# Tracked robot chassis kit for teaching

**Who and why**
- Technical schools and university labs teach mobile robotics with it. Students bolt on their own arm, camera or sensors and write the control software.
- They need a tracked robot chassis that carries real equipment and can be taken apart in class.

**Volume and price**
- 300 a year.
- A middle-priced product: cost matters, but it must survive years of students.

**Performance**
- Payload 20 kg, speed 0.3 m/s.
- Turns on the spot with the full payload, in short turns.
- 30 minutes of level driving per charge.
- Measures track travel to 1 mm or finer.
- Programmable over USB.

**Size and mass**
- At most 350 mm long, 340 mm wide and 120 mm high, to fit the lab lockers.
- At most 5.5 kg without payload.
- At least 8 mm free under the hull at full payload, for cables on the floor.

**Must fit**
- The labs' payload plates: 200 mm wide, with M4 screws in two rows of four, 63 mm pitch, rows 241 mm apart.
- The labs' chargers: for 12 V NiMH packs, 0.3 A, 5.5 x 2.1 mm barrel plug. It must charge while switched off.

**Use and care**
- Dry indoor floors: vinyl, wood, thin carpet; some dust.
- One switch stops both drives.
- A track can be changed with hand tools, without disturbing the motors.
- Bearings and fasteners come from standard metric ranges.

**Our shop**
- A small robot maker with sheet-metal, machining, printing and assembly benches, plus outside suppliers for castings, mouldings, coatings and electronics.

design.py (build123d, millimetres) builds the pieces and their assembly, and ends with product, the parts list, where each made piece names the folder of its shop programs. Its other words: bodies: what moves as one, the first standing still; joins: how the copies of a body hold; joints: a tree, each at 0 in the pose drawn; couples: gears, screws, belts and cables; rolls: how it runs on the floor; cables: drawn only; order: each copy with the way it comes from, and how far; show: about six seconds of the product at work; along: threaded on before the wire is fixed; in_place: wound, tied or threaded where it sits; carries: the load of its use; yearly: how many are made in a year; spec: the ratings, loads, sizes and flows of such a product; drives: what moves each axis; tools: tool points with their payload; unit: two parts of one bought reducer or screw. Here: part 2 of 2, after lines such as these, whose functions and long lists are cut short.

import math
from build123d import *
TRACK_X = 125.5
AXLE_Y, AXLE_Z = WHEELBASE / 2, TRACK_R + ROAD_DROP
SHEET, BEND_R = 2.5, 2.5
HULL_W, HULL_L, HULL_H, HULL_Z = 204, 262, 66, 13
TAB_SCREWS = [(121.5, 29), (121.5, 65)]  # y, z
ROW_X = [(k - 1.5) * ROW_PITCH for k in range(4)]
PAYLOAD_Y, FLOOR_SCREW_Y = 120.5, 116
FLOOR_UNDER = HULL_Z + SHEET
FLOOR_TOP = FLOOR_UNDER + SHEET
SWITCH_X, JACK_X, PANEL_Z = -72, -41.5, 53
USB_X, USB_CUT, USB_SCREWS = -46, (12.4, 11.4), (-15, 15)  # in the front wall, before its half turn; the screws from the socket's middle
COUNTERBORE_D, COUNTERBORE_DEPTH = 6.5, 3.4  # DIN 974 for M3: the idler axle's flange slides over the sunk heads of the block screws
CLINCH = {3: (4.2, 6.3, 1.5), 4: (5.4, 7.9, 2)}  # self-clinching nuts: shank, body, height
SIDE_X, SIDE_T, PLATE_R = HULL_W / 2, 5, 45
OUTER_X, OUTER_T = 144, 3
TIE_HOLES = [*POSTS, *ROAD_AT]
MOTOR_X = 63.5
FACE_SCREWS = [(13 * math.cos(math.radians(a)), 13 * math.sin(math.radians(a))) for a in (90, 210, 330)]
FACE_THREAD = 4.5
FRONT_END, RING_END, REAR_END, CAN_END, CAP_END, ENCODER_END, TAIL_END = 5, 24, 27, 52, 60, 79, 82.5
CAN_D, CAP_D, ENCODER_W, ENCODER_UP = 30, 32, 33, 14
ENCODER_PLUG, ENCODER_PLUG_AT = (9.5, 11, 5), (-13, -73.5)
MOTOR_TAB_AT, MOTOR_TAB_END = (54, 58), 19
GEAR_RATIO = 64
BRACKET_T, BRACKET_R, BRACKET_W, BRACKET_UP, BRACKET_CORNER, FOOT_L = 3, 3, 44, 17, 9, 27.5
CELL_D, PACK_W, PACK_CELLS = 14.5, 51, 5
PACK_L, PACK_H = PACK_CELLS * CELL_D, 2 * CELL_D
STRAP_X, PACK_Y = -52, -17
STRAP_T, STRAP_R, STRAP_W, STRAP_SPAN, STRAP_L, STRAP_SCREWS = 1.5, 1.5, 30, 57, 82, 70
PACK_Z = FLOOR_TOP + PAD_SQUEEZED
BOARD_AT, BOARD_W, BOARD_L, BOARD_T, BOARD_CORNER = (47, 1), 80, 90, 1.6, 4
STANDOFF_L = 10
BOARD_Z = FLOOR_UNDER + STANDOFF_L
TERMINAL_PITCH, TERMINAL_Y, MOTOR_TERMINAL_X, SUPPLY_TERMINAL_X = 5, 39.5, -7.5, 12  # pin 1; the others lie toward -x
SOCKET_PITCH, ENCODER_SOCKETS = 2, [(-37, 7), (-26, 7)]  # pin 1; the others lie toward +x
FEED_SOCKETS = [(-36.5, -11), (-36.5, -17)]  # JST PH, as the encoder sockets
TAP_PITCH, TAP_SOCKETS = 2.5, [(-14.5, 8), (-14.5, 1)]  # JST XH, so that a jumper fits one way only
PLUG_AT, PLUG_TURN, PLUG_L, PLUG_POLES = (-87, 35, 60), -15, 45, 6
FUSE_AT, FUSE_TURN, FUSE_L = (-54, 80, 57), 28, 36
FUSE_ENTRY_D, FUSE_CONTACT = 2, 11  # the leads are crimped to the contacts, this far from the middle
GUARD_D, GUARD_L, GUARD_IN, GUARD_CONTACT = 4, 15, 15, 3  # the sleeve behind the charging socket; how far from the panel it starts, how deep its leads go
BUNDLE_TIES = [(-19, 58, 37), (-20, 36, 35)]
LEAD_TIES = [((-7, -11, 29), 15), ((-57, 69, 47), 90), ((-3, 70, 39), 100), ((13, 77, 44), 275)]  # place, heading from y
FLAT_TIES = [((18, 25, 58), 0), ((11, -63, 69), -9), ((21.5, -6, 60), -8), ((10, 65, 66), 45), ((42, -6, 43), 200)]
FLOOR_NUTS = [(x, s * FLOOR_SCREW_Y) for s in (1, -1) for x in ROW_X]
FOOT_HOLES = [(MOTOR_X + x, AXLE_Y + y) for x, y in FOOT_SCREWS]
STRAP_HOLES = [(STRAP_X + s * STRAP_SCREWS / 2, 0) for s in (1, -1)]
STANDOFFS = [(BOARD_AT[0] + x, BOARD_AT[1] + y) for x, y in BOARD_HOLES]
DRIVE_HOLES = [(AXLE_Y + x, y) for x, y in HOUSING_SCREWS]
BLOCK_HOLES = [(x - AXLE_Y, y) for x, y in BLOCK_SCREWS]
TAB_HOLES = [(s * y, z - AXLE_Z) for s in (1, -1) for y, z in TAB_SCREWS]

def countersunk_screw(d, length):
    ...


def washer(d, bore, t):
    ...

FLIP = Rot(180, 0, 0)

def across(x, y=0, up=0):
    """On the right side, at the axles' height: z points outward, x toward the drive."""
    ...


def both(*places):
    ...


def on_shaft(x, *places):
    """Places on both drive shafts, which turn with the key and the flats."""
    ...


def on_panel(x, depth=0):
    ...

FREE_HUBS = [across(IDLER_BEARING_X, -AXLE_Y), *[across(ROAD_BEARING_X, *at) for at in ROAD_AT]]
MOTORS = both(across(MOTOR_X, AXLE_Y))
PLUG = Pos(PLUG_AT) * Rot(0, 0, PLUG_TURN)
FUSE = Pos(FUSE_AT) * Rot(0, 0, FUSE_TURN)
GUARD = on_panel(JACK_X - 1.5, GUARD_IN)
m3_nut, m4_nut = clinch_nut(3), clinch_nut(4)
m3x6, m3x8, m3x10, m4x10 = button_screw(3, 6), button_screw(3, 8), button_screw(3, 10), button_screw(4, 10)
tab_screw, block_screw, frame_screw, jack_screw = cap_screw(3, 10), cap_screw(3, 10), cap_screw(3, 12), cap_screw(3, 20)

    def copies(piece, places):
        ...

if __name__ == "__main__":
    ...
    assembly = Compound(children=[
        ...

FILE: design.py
        *copies(frame_screw, both(*[across(SIDE_X, *p) * FLIP for p in DRIVE_HOLES], *[across(OUTER_X + OUTER_T, *p) for p in DRIVE_HOLES])),  # Housing screw
        *copies(block_screw, both(*[across(x, *p) for x in (SIDE_X + SIDE_T - COUNTERBORE_DEPTH, OUTER_X + OUTER_T) for p in BLOCK_HOLES])),  # Block screw
        *copies(tab_screw, both(*[across(SIDE_X + SIDE_T, *p) for p in TAB_HOLES])),  # Tab screw
        *copies(m4x10, both(*[across(OUTER_X + OUTER_T + 1, *p) for p in TIE_HOLES])),  # Post screw
        *copies(countersunk_screw(4, 12), both(*[across(SIDE_X, *p) * FLIP for p in TIE_HOLES])),  # Flush screw
        *copies(m3x6, both(*[across(MOTOR_X + BRACKET_T, AXLE_Y + x, y) for x, y in FACE_SCREWS])),  # Face screw
        *copies(m3x8, [Pos(*p, HULL_Z) * FLIP for p in FLOOR_NUTS]),  # Floor screw
        *copies(m3x8, both(*[Pos(*p, FLOOR_UNDER) * FLIP for p in FOOT_HOLES[:2]])),  # Foot screw
        *copies(m3x10, both(*[Pos(*p, HULL_Z) * FLIP for p in FOOT_HOLES[2:]])),  # Long foot screw
        *copies(m3x6, [Pos(*p, FLOOR_UNDER) * FLIP for p in STRAP_HOLES]),  # Strap screw
        *copies(m3x6, [Pos(*p, BOARD_Z + BOARD_T) for p in STANDOFFS]),  # Board screw
        *copies(washer(CLINCH[3][0], 3, STANDOFF_L), [Pos(*p, FLOOR_UNDER) for p in STANDOFFS]),  # Standoff
        *copies(m3_nut, [Pos(*p, FLOOR_TOP) for p in FLOOR_NUTS]),  # Floor nut
        *copies(m3_nut, both(*[Pos(*p, FLOOR_TOP + BRACKET_T) for p in FOOT_HOLES])),  # Foot nut
        *copies(m3_nut, [Pos(*p, FLOOR_TOP + STRAP_T) for p in STRAP_HOLES]),  # Strap nut
        *copies(m3_nut, both(*[Pos(s * (SIDE_X - SHEET), y, z) * Rot(0, -90 * s, 0) for s in (1, -1) for y, z in TAB_SCREWS])),  # Tab nut
        *copies(m4_nut, both(*[Pos(x, PAYLOAD_Y, HULL_Z + HULL_H - SHEET) * FLIP for x in ROW_X])),  # Payload nut
    ])

# ---------------------------------------------------------------- product

BLUE = "#129fe0 anodised aluminium"
GEARMOTOR = "coreless DC motor 12 V 17 W with 64:1 planetary gearbox and 12 CPR optical encoder"
GEARMOTOR_FIXED = ["Gearhead front", "Gearhead ring", "Gearhead rear", "Motor stator", "Motor cap", "Encoder board", "Encoder plug"]
SIDES = {"right": 1, "left": 2}


def of(name, side, count=1, skip=0):
    """One side's copies of a piece that has count of them a side."""
    return [f"{name}-{skip + (side - 1) * count + k + 1}" for k in range(count)]


def every(name, count):
    return [f"{name}-{k + 1}" for k in range(count)]


def way(side, x, y=0, z=0):
    """A point or direction of the right side, as it lies on this side."""
    return [x, y, z] if side == 1 else [-x, -y, z]


def made(folder, material, finish=BLUE, **more):
    return {"folder": folder, "material": material, "finish": finish, **more}


def unit(finish, material, grams, **more):
    return {"bought": GEARMOTOR, "finish": finish, "material": material, "grams": grams, **more}


def tapped(d, start, end, male=False):
    return {"male": male, "d": d, "pitch": {3: 0.5, 4: 0.7, 8: 1.25}[d], "from": list(start), "to": list(end)}


def put(names, direction, travel=30, **more):
    return {"put": names if isinstance(names, list) else [names], "from": direction, "travel": travel, **more}


def bearing(side, k):
    """The two rings of one side's bearing k: 0 and 1 are the drive shaft's, then come two for each free wheel."""
    return [(of(ring, side, 2) + of(ring, side, 6, 4))[k] for ring in ("Inner ring", "Outer ring")]


def free_wheels(side):
    """Each wheel that runs on a fixed axle, by the name of its joint, with its two bearings."""
    wheels = zip(("idler", "first road", "second road"), [f"Idler wheel-{side}", *of("Road wheel", side, 2)])
    return [(name, copy, [bearing(side, 2 * k + 2), bearing(side, 2 * k + 3)]) for k, (name, copy) in enumerate(wheels)]


def radial(side, angle):
    """Outward from a drive shaft, so many degrees on from its key."""
    shaft = on_shaft(0, Rot(0, 0, angle))[side - 1]
    return list((shaft * Pos(1, 0, 0)).position - shaft.position)


UP, DOWN = [0, 0, 1], [0, 0, -1]
WALLS = {1: "Rear wall-1", 2: "Front wall-1"}


def motor_steps(n):
    gearmotor = [f"{name}-{n}" for name in [*GEARMOTOR_FIXED, "Gearhead output", "Motor rotor"]]
    set_screws = of("Set screw", n, 4)
    return [
        {"group": f"motor {n}", "steps": [
            {"put": [f"Motor bracket-{n}"]}, put(of("Foot nut", n, 4), UP, 10),
            put(gearmotor, way(n, -1), 40), put(of("Face screw", n, 3), way(n, 1), 15), put(f"Coupling-{n}", way(n, 1), 20),
            # the drive shaft's two set screws are only started here: with the shaft in, each is turned to the top and tightened from above
            put(set_screws[0::2], radial(n, 0), 20), put(set_screws[1::2], radial(n, 90), 20)]},
        put(f"@motor {n}", UP, 80), put(of("Foot screw", n, 2), DOWN, 15)]


def wall_steps(n):
    panel = [put("Main switch-1", [0, 1, 0], 25), put("Charging socket-1", [0, 1, 0], 20), put("Socket nut-1", [0, -1, 0], 15)]
    usb = [put("USB socket-1", [0, 1, 0], 30), put(every("USB screw", 2), [0, -1, 0], 15)]
    tab_nuts = of("Tab nut", n, 4)
    return [
        {"group": f"wall {n}", "steps": [
            {"put": [WALLS[n]]}, put(of("Payload nut", n, 4), DOWN, 5), put(tab_nuts[:2], way(n, -1), 5), put(tab_nuts[2:], way(n, 1), 5),
            *(panel if n == 1 else usb)]},
        put(f"@wall {n}", way(n, 0, 1), 40), put(of("Floor screw", n, 4) + of("Long foot screw", n, 2), DOWN, 15)]


def track_steps(n):
    """The wheels get their bearings and lie in a nest with the track round them, its ridge and teeth in their grooves.
    With the idler axle slack, all slide onto the shaft and the axles together; so the ridge never has to climb a rim."""
    out, inward = way(n, 1), way(n, -1)
    wheels = [{"group": f"{name} {n}", "steps": [{"put": [copy]}, put(inner, inward), put(middle, out), put(outer, out)]}
              for (name, copy, (inner, outer)), middle in zip(free_wheels(n), of("Bearing spacer", n, 3))]
    return [
        *wheels,
        {"group": f"track {n}", "steps": [
            {"put": [f"Drive wheel-{n}"]}, *[put(f"@{wheel['group']}", out, 40) for wheel in wheels],
            # the track comes cured round its cord
            {"put": [f"Track cord-{n}"], "in_place": "wound"}, {"put": [f"Track-{n}"], "in_place": "wound"}]},
        put(f"@track {n}", out, 50), put([f"Short spacer-{n}", f"Short spacer-{n + 2}", *of("Long spacer", n, 2)], out, 20)]


def side_steps(n):
    out, inward, ahead = way(n, 1), way(n, -1), way(n, 0, 1)
    housings, housing_screws = of("Bearing housing", n, 2), of("Housing screw", n, 6)
    blocks, block_screws, jacks = of("Tension block", n, 2), of("Block screw", n, 8), of("Jack screw", n, 2)
    return [
        {"group": f"shaft {n}", "steps": [{"put": [f"Drive shaft-{n}"]}, put(bearing(n, 0), inward), put(f"Key-{n}", radial(n, 0), 10)]},
        {"group": f"side {n}", "steps": [
            {"put": [f"Side plate-{n}"]}, put(housings[0], out, 10), put(housing_screws[:3], inward, 20),
            put(f"@shaft {n}", out, 40),  # pressed home by a tube on the outer ring
            put(blocks[0], inward, 15), put(block_screws[:4], out, 20),
            put(f"Idler axle-{n}", out, 35), put(f"Axle washer-{n}", inward, 15), put(f"Axle nut-{n}", inward, 15), put(jacks[0], ahead, 20),
            put(of("Post", n, 3) + of("Road axle", n, 2), out, 10), put(of("Flush screw", n, 5), inward, 20)]},
        # the gearmotor is piloted and tight by now; the drive shaft enters its coupling and so sets the side plate in line before the tab screws fix it
        put(f"@side {n}", out, 40), put(of("Tab screw", n, 4), out, 20), *track_steps(n),
        {"group": f"outer {n}", "steps": [
            {"put": [f"Outer plate-{n}"]}, put(housings[1], inward, 10), put(housing_screws[3:], out, 20), put(bearing(n, 1), inward, 15),
            put(blocks[1], inward, 15), put(block_screws[4:], out, 20), put(jacks[1], ahead, 20)]},
        put(f"@outer {n}", out, 25), put([f"End washer-{n}", *of("End washer", n, 6, 2)], out, 15), put([f"Shaft screw-{n}", *of("Post screw", n, 5)], out, 20),
        # only now do both jack screws, turned alike, tension the track to 50 N; the axle screw and the axle nut then lock the idler
        put(f"Axle screw-{n}", out, 20)]


def side_joins(n):
    return [
        # self-clinching nuts have no interference: the sheet flows into their undercut
        *[[nut, WALLS[n], "press"] for nut in of("Payload nut", n, 4) + of("Tab nut", n, 4)],
        *[[nut, f"Motor bracket-{n}", "press"] for nut in of("Foot nut", n, 4)],
        *[[outer, housing, "press"] for outer, housing in zip(of("Outer ring", n, 2), of("Bearing housing", n, 2))],
        [bearing(n, 0)[0], f"Drive shaft-{n}", "press"],
        *[[outer, copy, "press"] for _, copy, bearings in free_wheels(n) for _, outer in bearings],
        [f"Track-{n}", f"Track cord-{n}", "overmould"]]


def side_bodies(side, n):
    return {
        f"{side} drive wheel": [f"{name}-{n}" for name in ("Drive wheel", "Drive shaft", "Key", "Short spacer", "End washer", "Shaft screw", "Coupling", "Gearhead output")]
        + of("Inner ring", n, 2) + of("Set screw", n, 4),
        **{f"{side} {name} wheel": [copy, *[outer for _, outer in bearings]] for name, copy, bearings in free_wheels(n)},
        f"{side} rotor": [f"Motor rotor-{n}"]}


def axle(name, body, at):
    return {"name": name, "type": "hinge", "on": "hull", "moves": body, "at": at, "axis": [-1, 0, 0]}


# Electrics
# 12 V rail: NiMH pack, 3 A rated and 8 A peak; plus runs pack, Tamiya plug, 5 A slow fuse, main switch, board terminal J1.1; minus runs
#   pack, plug, sleeve of the charging socket, J1.2. All are 0.75 mm2. The main switch is the stop: it cuts both drives.
# 5 V rail: regulator U3 on the board, 0.15 A for the controller, the USB chip and both encoders; U5 makes 3.3 V from it.
# Right motor: bridge U2, resettable fuse F2, terminal J2.1 and J2.2. Left motor: U6, F3, J2.3 and J2.4. 1.4 A rated, 3 A at stall, 0.75 mm2 pairs.
#   Each bridge takes PWM and direction, chops at a crest of 3.9 A and reports its current to the controller; its fuse holds 1.5 A and opens on a lasting stall.
# Right encoder: four-core flat cable to socket J3, inputs D2 and D8. Left encoder: to J4, inputs D3 and D9. Each socket gets
#   5 V and ground by a jumper pair, keyed at both ends, from a 5 V tap (J10, J11) to its feed (J8, J9). There are no brakes, fans or other sensors.
# USB: socket J6, which takes the lead of the panel socket in the front wall; the TVS array U7 clamps both data lines and the bus supply ahead of the serial chip U4.
WIRE_D, FLAT_WIRE_D, FLAT_PITCH, JUMPER_D = 1.8, 1.1, 1.2, 1
LAY = WIRE_D + 0.1
RED, BLACK, PALE = "#b0202c plastic", "black plastic", "#c9ccd6 plastic"
BOARD_TOP = BOARD_Z + BOARD_T
AHEAD, BACK = (0, 1, 0), (0, -1, 0)


def lead(finish, d, start, points, end):
    """A wire through points; start and end are the ways it runs at its two terminals."""
    points = [Vector(p) for p in points]
    ways = [start, *[(b - a).normalized() + (c - b).normalized() for a, b, c in zip(points, points[1:], points[2:])], end]
    return {"d": d, "finish": finish, "through": [["hull", [round(v, 2) for v in p], [round(v, 3) for v in Vector(w).normalized()]] for p, w in zip(points, ways)]}


def raised(route, by):
    return [(x, y, z + by) for x, y, z in route]


def in_tie(tie, slot, towards=1):
    """Into and out of a tie, so many wires to the right of its middle."""
    place, heading = tie
    return [tuple((Pos(place) * Rot(0, 0, heading) * Pos(slot * LAY, towards * along, 0)).position) for along in (-2.5, 2.5)]


def in_bundle(slot, towards):
    return [p for tie in BUNDLE_TIES[::-towards] for p in in_tie((tie, 0), slot, towards)]


def on_board(x, y, up):
    return (BOARD_AT[0] + x, BOARD_AT[1] + y, BOARD_TOP + up)


def at_terminal(first, pin):
    return [on_board(first - (pin - 1) * TERMINAL_PITCH, TERMINAL_Y + y, 3) for y in (6, 0)]


def on(place, *point):
    return tuple((place * Pos(*point)).position)


def in_fuse(end):
    return [on(FUSE, end * x, 0, 0) for x in (FUSE_CONTACT, FUSE_L / 2 - 1, FUSE_L / 2 + 1)]


def heading(degrees):
    return (math.cos(math.radians(degrees)), math.sin(math.radians(degrees)), 0)


def motor_leads(n, route, pins):
    return [lead(colour, WIRE_D, DOWN, [tag := on(MOTORS[n - 1], 0, -MOTOR_TAB_END, -z), (tag[0], tag[1] + 3, tag[2] - 6.5), *raised(route, s * LAY / 2),
                                        *at_terminal(MOTOR_TERMINAL_X, pin)], BACK)
            for colour, s, z, pin in zip((RED, BLACK), (1, -1), MOTOR_TAB_AT, pins)]


def encoder_leads(n, route, twist=()):
    """Four cores side by side, pin to pin from the encoder's plug to its socket on the board: 5 V (toward the motor's tail), ground, A, B.
    The motors face opposite ways and the sockets the same way, so one cable makes a half turn through the points of twist."""
    x, y = ENCODER_SOCKETS[n - 1]
    plug = MOTORS[n - 1] * Pos(ENCODER_PLUG_AT[0] - ENCODER_PLUG[0] / 2, ENCODER_UP + BOARD_T + 2, ENCODER_PLUG_AT[1])
    stations = [Pos(p) * Rot(0, 180 * (1 - j / (len(twist) + 1)), 0) for j, p in enumerate(twist, 1)] + [Pos(p) for p in route]
    return [lead(PALE, FLAT_WIRE_D, way(n, 0, -1), [on(plug, 0, 0, (k - 1.5) * SOCKET_PITCH), *[on(at, (k - 1.5) * FLAT_PITCH, 0, 0) for at in stations],
                                                    on_board(x + k * SOCKET_PITCH, y, 10), on_board(x + k * SOCKET_PITCH, y, 0)], DOWN) for k in range(4)]


def jumper_leads(n, route):
    (x0, y0), (x1, y1) = FEED_SOCKETS[n - 1], TAP_SOCKETS[n - 1]
    return [lead(colour, JUMPER_D, UP, [on_board(x0 + k * SOCKET_PITCH, y0, 0), on_board(x0 + k * SOCKET_PITCH, y0, 10), *raised(route, -1.1 * k),
                                        on_board(x1 + k * TAP_PITCH, y1, 10), on_board(x1 + k * TAP_PITCH, y1, 0)], DOWN) for k, colour in enumerate((RED, BLACK))]


PACK_ROUTE = [(-40, -60, 35), (-54, -62, 40), (-70, -57, 47), (-83, -45, 54), (-93, -27, 59), (-97, -8, 60)]
SUPPLY_ROUTE = [*in_bundle(-2, -1), (-23, 25, 37), (-21.5, 16, 40), (-15.5, 10.5, 43), (-9.5, 16, 43), (-14, 25, 39), *in_bundle(1, 1), (-13, 68, 38),
                *in_tie(LEAD_TIES[2], 1, -1), *in_tie(LEAD_TIES[3], 0), (33, 74, 42), (46, 66, 38), (55, 55, 32)]
RIGHT_ROUTE = [(-10, 119, 30), (-21, 110, 34), (-26, 92, 36), (-23, 73, 37), *in_bundle(-1, -1), (-19, 21, 32), (-13, 4, 30), *in_tie(LEAD_TIES[0], -1, -1),
               (-9, -23, 26), (-7, -32, 27), (-1, -33, 34), (0, -24, 35), *in_tie(LEAD_TIES[0], 1), (-9, 4, 30), (-14, 22, 33), *in_bundle(2, 1), (-12, 66, 38),
               *in_tie(LEAD_TIES[2], -1, -1), (14, 70, 40), (27, 66, 38), (35, 56, 32)]
LEFT_ROUTE = [(-4, -67, 22), (-3, -48, 23), (-4, -26, 26), *in_tie(LEAD_TIES[0], 0), (-11, 4, 30), (-17, 22, 33), *in_bundle(0, 1), (-14, 68, 38),
              *in_tie(LEAD_TIES[2], 0, -1), (11, 72, 37), (21, 67, 35), (26, 57, 31)]
PLUG_WAY, FUSE_WAY = heading(90 + PLUG_TURN), heading(180 + FUSE_TURN)
SWITCH_IN, SWITCH_OUT = (on(on_panel(SWITCH_X), x, 0, -17) for x in (-3.5, 3.5))
SOCKET_PIN, SOCKET_SLEEVE = (on(on_panel(JACK_X), x, 0, -13) for x in (-1.5, 1.5))
PACK_OUTLET = (STRAP_X + PACK_W / 2 - 4, PACK_Y - PACK_L / 2, PACK_Z + CELL_D / 2)

cables = [
    *[lead(colour, WIRE_D, heading(240), [*raised([PACK_OUTLET, *PACK_ROUTE], s * LAY / 2), on(PLUG, 0, -PLUG_L / 2, s * PLUG_POLES / 2)], PLUG_WAY)
      for colour, s in ((RED, 1), (BLACK, -1))],
    lead(RED, WIRE_D, PLUG_WAY, [on(PLUG, 0, PLUG_L / 2, PLUG_POLES / 2), (-74, 65, 55), *raised(in_tie(LEAD_TIES[1], -0.5, -1), LAY / 2), (-40, 66, 45),
                                 (-27, 68, 45), (-22, 78, 50), (-23, 88, 55), (-29, 92, 57), *in_fuse(1)[::-1]], FUSE_WAY),
    lead(BLACK, WIRE_D, PLUG_WAY, [on(PLUG, 0, PLUG_L / 2, -PLUG_POLES / 2), (-74, 64.5, 51), *raised(in_tie(LEAD_TIES[1], -0.5, -1), -LAY / 2), (-42, 65, 42),
                                   (-30, 69, 41), (-29, 83, 44), (-37, 99, 49), SOCKET_SLEEVE], AHEAD),
    lead(RED, WIRE_D, FUSE_WAY, [*in_fuse(-1), (-77, 70, 58), (-82.5, 75.5, 59), (-82.5, 86, 60), (-79, 97, 62), (-70, 101, 62), (-63, 95, 59), (-65, 86, 53),
                                 (-74, 86, 48), (-77, 97, 49), SWITCH_IN], AHEAD),
    lead(RED, WIRE_D, BACK, [SOCKET_PIN, on(GUARD, 0, 0, -GUARD_CONTACT)], BACK),
    lead(RED, WIRE_D, BACK, [*[on(GUARD, 0, 0, z - GUARD_L) for z in (GUARD_CONTACT, 1, -1)], (-46, 94, 50), (-53, 91, 46), (-62, 92, 44), (-71, 97, 44),
                             (-75, 105, 48), *raised([SWITCH_IN], -1.5)], AHEAD),
    lead(RED, WIRE_D, BACK, [SWITCH_OUT, (-69, 97, 53), (-71, 84, 48), (-68, 74, 47), *in_tie(LEAD_TIES[1], 0.7, -1), (-42, 71, 47), (-28, 69, 42),
                             *raised(SUPPLY_ROUTE, LAY / 2), *at_terminal(SUPPLY_TERMINAL_X, 1)], BACK),
    lead(BLACK, WIRE_D, BACK, [*raised([SOCKET_SLEEVE], -1.8), (-37, 98, 45), (-31, 84, 40), (-24, 69, 36), *raised(SUPPLY_ROUTE, -LAY / 2),
                               *at_terminal(SUPPLY_TERMINAL_X, 2)], BACK),
    *motor_leads(1, [(2, 116, 26), *RIGHT_ROUTE], (1, 2)),
    *motor_leads(2, [(-8, -88, 23), *LEFT_ROUTE], (3, 4)),
    *encoder_leads(1, [(-4, 75, 70), *in_tie(FLAT_TIES[3], 0, -1), (16, 56, 64), (18, 42, 61), *in_tie(FLAT_TIES[0], 0, -1), (15, 12, 51)]),
    *encoder_leads(2, [*in_tie(FLAT_TIES[1], 0), (17, -35, 64), *in_tie(FLAT_TIES[2], 0), (23, 5, 54)], twist=[(10, -78, 71.5), (10, -74, 70.5), (10, -70, 69.5)]),
    *jumper_leads(1, [(8, -22, 44), (13, -34, 44), (24, -40, 42), (32, -43, 41), (41, -38, 41), (47, -30, 41), (47, -17, 42), *raised(in_tie(FLAT_TIES[4], -0.6, -1), 0.55), (38, 6, 44)]),
    *jumper_leads(2, [(15, -24, 42), (24, -26, 42), (33, -25, 41), (41, -17, 42), *raised(in_tie(FLAT_TIES[4], 0.6, -1), 0.55), (37, 2, 43)]),
]

product = {
    "name": "Tracked mobile tank kit",
    "yearly": 300,
    "pieces": {
        "Floor": made("floor", "aluminium 5052-H32"),
        "Rear wall": made("rear_wall", "aluminium 5052-H32"),
        "Front wall": made("front_wall", "aluminium 5052-H32"),
        "Side plate": made("side_plate", "aluminium 6061-T6"),
        "Outer plate": made("outer_plate", "aluminium 6061-T6"),
        "Post": made("post", "aluminium 6061-T6"),
        "Bearing housing": made("bearing_housing", "aluminium 6061-T6"),
        "Tension block": made("tension_block", "aluminium 6061-T6"),
        "Track": made("track", "rubber NR", "black rubber"),
        "Drive wheel": made("drive_wheel", "aluminium 6061-T6"),
        "Idler wheel": made("idler_wheel", "aluminium 6061-T6"),
        "Road wheel": made("road_wheel", "aluminium 6061-T6"),
        "Road axle": made("road_axle", "stainless steel 303", "stainless steel"),
        "Drive shaft": made("drive_shaft", "stainless steel 303", "stainless steel"),
        "Idler axle": made("idler_axle", "stainless steel 303", "stainless steel"),
        "Short spacer": made("short_spacer", "stainless steel 303", "stainless steel"),
        "Long spacer": made("long_spacer", "stainless steel 303", "stainless steel"),
        "Bearing spacer": made("bearing_spacer", "stainless steel 303", "stainless steel"),
        "Coupling": made("coupling", "aluminium 7075-T6", "aluminium"),
        "Motor bracket": made("motor_bracket", "aluminium 5052-H32"),
        "Battery strap": made("battery_strap", "aluminium 5052-H32"),
        "Battery pad": made("battery_pad", "foam", "black foam"),
        "Controller board": made("controller_board", "FR4", "green plastic"),
        "Gearhead front": unit("stainless steel", "steel", 22, threads=[tapped(3, (x, y, 0), (x, y, -FACE_THREAD)) for x, y in FACE_SCREWS]),
        "Gearhead ring": unit("blackened steel", "steel", 30),
        "Gearhead rear": unit("aluminium", "aluminium", 7),
        "Gearhead output": unit("stainless steel", "steel", 32),
        "Motor stator": unit("black paint", "steel", 68),
        "Motor rotor": unit("blackened steel", "copper", 16),
        "Motor cap": unit("black plastic", "PBT-GF30", 6),
        "Encoder board": unit("#1c7a3c plastic", "FR4", 3),
        "Encoder plug": unit("white plastic", "PA6", 1),
        "Track cord": {"bought": "endless aramid cord sleeve 720 x 43 x 0.6, dipped for rubber", "finish": "black fabric", "material": "fabric", "grams": 20},
        "Battery": {"bought": "NiMH battery pack 12 V 1800 mAh, 10 x AA, with thermal switch and lead", "finish": "#9ad060 plastic", "grams": 280},
        "Battery plug": {"bought": "Tamiya connector, 2-pole plug and socket, 15 A", "finish": "#dfe6dc plastic", "material": "PA6", "grams": 5},
        "Fuse holder": {"bought": "in-line fuse holder with fuse 5 x 20, 5 A slow", "finish": "#a9cc6a plastic", "material": "PA6", "grams": 5},
        "Main switch": {"bought": "SWITCH rocker", "finish": "black plastic"},
        "Charging socket": {"bought": "JACK 5.5x2.1", "finish": "black plastic"},
        "Charge guard": {"bought": "Schottky diode 1N5819 and axial fuse 1 A in heat-shrink sleeve", "finish": "black plastic", "material": "HDPE", "grams": 1},
        "Socket nut": {"bought": "ISO4035 M8x1"},
        "USB socket": {"bought": "panel-mount USB 2.0 type B socket, two M3 inserts 30 mm apart, with 300 mm lead and plug to suit the board", "finish": "black plastic",
                       "material": "PA6", "grams": 25, "threads": [tapped(3, (x, 0, 0), (x, 0, -FACE_THREAD)) for x in USB_SCREWS]},
        **{name: {"bought": "cable tie 2.5 x 100", "finish": "white plastic", "material": "PA6", "grams": 0.2} for name in ("Bundle tie", "Lead tie", "Flat cable tie")},
        "Inner ring": {"bought": "BEARING 608"},  # ordered with a shield on each side
        "Outer ring": {"bought": "BEARING 608"},
        "Key": {"bought": "parallel key DIN 6885 A 3 x 3 x 10", "finish": "steel", "material": "steel C45"},
        "End washer": {"bought": "large washer ISO 7093 4.3 x 12 x 1", "finish": "stainless steel", "material": "stainless steel 304"},
        **{name: {"bought": standard, "finish": "zinc steel"} for name, standard in {
            "Set screw": "ISO4026 M4x5", "Shaft screw": "ISO7380 M4x10", "Axle screw": "ISO7380 M4x12", "Axle washer": "ISO7089 M8", "Axle nut": "ISO4032 M8",
            "Jack screw": "ISO4762 M3x20", "Housing screw": "ISO4762 M3x12", "Block screw": "ISO4762 M3x10", "Tab screw": "ISO4762 M3x10",
            "Post screw": "ISO7380 M4x10", "Flush screw": "ISO10642 M4x12", "Face screw": "ISO7380 M3x6", "Floor screw": "ISO7380 M3x8", "Foot screw": "ISO7380 M3x8",
            "Long foot screw": "ISO7380 M3x10", "Strap screw": "ISO7380 M3x6", "Board screw": "ISO7380 M3x6", "USB screw": "ISO7380 M3x6", "Standoff": "STANDOFF M3x10",
            "Floor nut": "CLINCH M3", "Foot nut": "CLINCH M3", "Strap nut": "CLINCH M3", "Tab nut": "CLINCH M3", "Payload nut": "CLINCH M4"}.items()},
    },
    "bodies": {"hull": ["Floor-1"], **side_bodies("right", 1), **side_bodies("left", 2)},
    "joins": [
        *[[part, "Floor-1", "press"] for part in every("Floor nut", 8) + every("Standoff", 4)],
        *[[nut, "Battery strap-1", "press"] for nut in every("Strap nut", 2)],
        ["Battery pad-1", "Floor-1", "glue"], ["Main switch-1", "Rear wall-1", "snap"],
        ["Battery-1", "Battery pad-1", "rests"],  # the strap's two screws squeeze it into the pad with about 50 N, and friction holds it
        *side_joins(1), *side_joins(2)],
    "joints": [joint for side, n in SIDES.items() for joint in (
        axle(f"{side} drive", f"{side} drive wheel", way(n, TRACK_X, AXLE_Y, AXLE_Z)),
        *[axle(f"{side} {name}", f"{side} {name} wheel", way(n, TRACK_X, hub.position.Y, hub.position.Z)) for (name, *_), hub in zip(free_wheels(n), FREE_HUBS)],
        axle(f"{side} motor", f"{side} rotor", way(n, MOTOR_X - CAN_END, AXLE_Y, AXLE_Z)))],
    "couples": [couple for side, n in SIDES.items() for couple in (
        *[{"follows": f"{side} {name}", "drive": f"{side} drive", "between": [copy, f"Drive wheel-{n}"], "belt": f"Track-{n}"} for name, copy, _ in free_wheels(n)],
        {"follows": f"{side} motor", "drive": f"{side} drive", "ratio": GEAR_RATIO, "between": [f"Motor rotor-{n}", f"Gearhead output-{n}"], "unit": True})],
    "drives": [{"joint": f"{side} drive", "by": [f"Motor stator-{n}", f"Motor rotor-{n}"], "rated": 0.7, "peak": 1.7, "speed": 350} for side, n in SIDES.items()],
    # the tracks lie on the floor and the wheels run inside them
    "rolls": {"along": [0, 1, 0], "wheels": [[f"{side} drive", f"Drive wheel-{n}"] for side, n in SIDES.items()]},
    "cables": cables,
    "tools": [{"on": "Floor-1", "at": [0, 0, HULL_Z + HULL_H], "payload_kg": 20}],  # bolted to the walls' top flanges, between the tracks
    "carries": [{"on": list(WALLS.values()), "newtons": 200}],
    "order": [
        {"put": ["Floor-1"]}, put(every("Floor nut", 8), UP, 10), put(every("Standoff", 4), DOWN, 15),
        *motor_steps(1), *motor_steps(2), *wall_steps(1), *wall_steps(2), *side_steps(1), *side_steps(2),
        put("Controller board-1", UP, 80), put(every("Board screw", 4), UP, 15), put("Battery pad-1", UP, 80), put("Battery-1", UP, 80),
        {"group": "strap", "steps": [{"put": ["Battery strap-1"]}, put(every("Strap nut", 2), UP, 10)]},
        put("@strap", UP, 80), put(every("Strap screw", 2), DOWN, 15),
        put(["Battery plug-1", "Fuse holder-1"], UP, 60), put("Charge guard-1", [0, -1, 0], 5),
        {"put": every("Bundle tie", 2) + every("Lead tie", len(LEAD_TIES)) + every("Flat cable tie", len(FLAT_TIES)), "in_place": "tied"}],
    "show": [{"move": {"roll": 600}, "seconds": 3}, {"move": {"roll": 0}, "seconds": 3}],
    "spec": {"size": [300, 310, 110], "grams": 4300, "volts": 12, "watts": 34,
             "loads": [{"joint": f"{side} drive", "newton_metres": 1.7} for side in SIDES]},
}
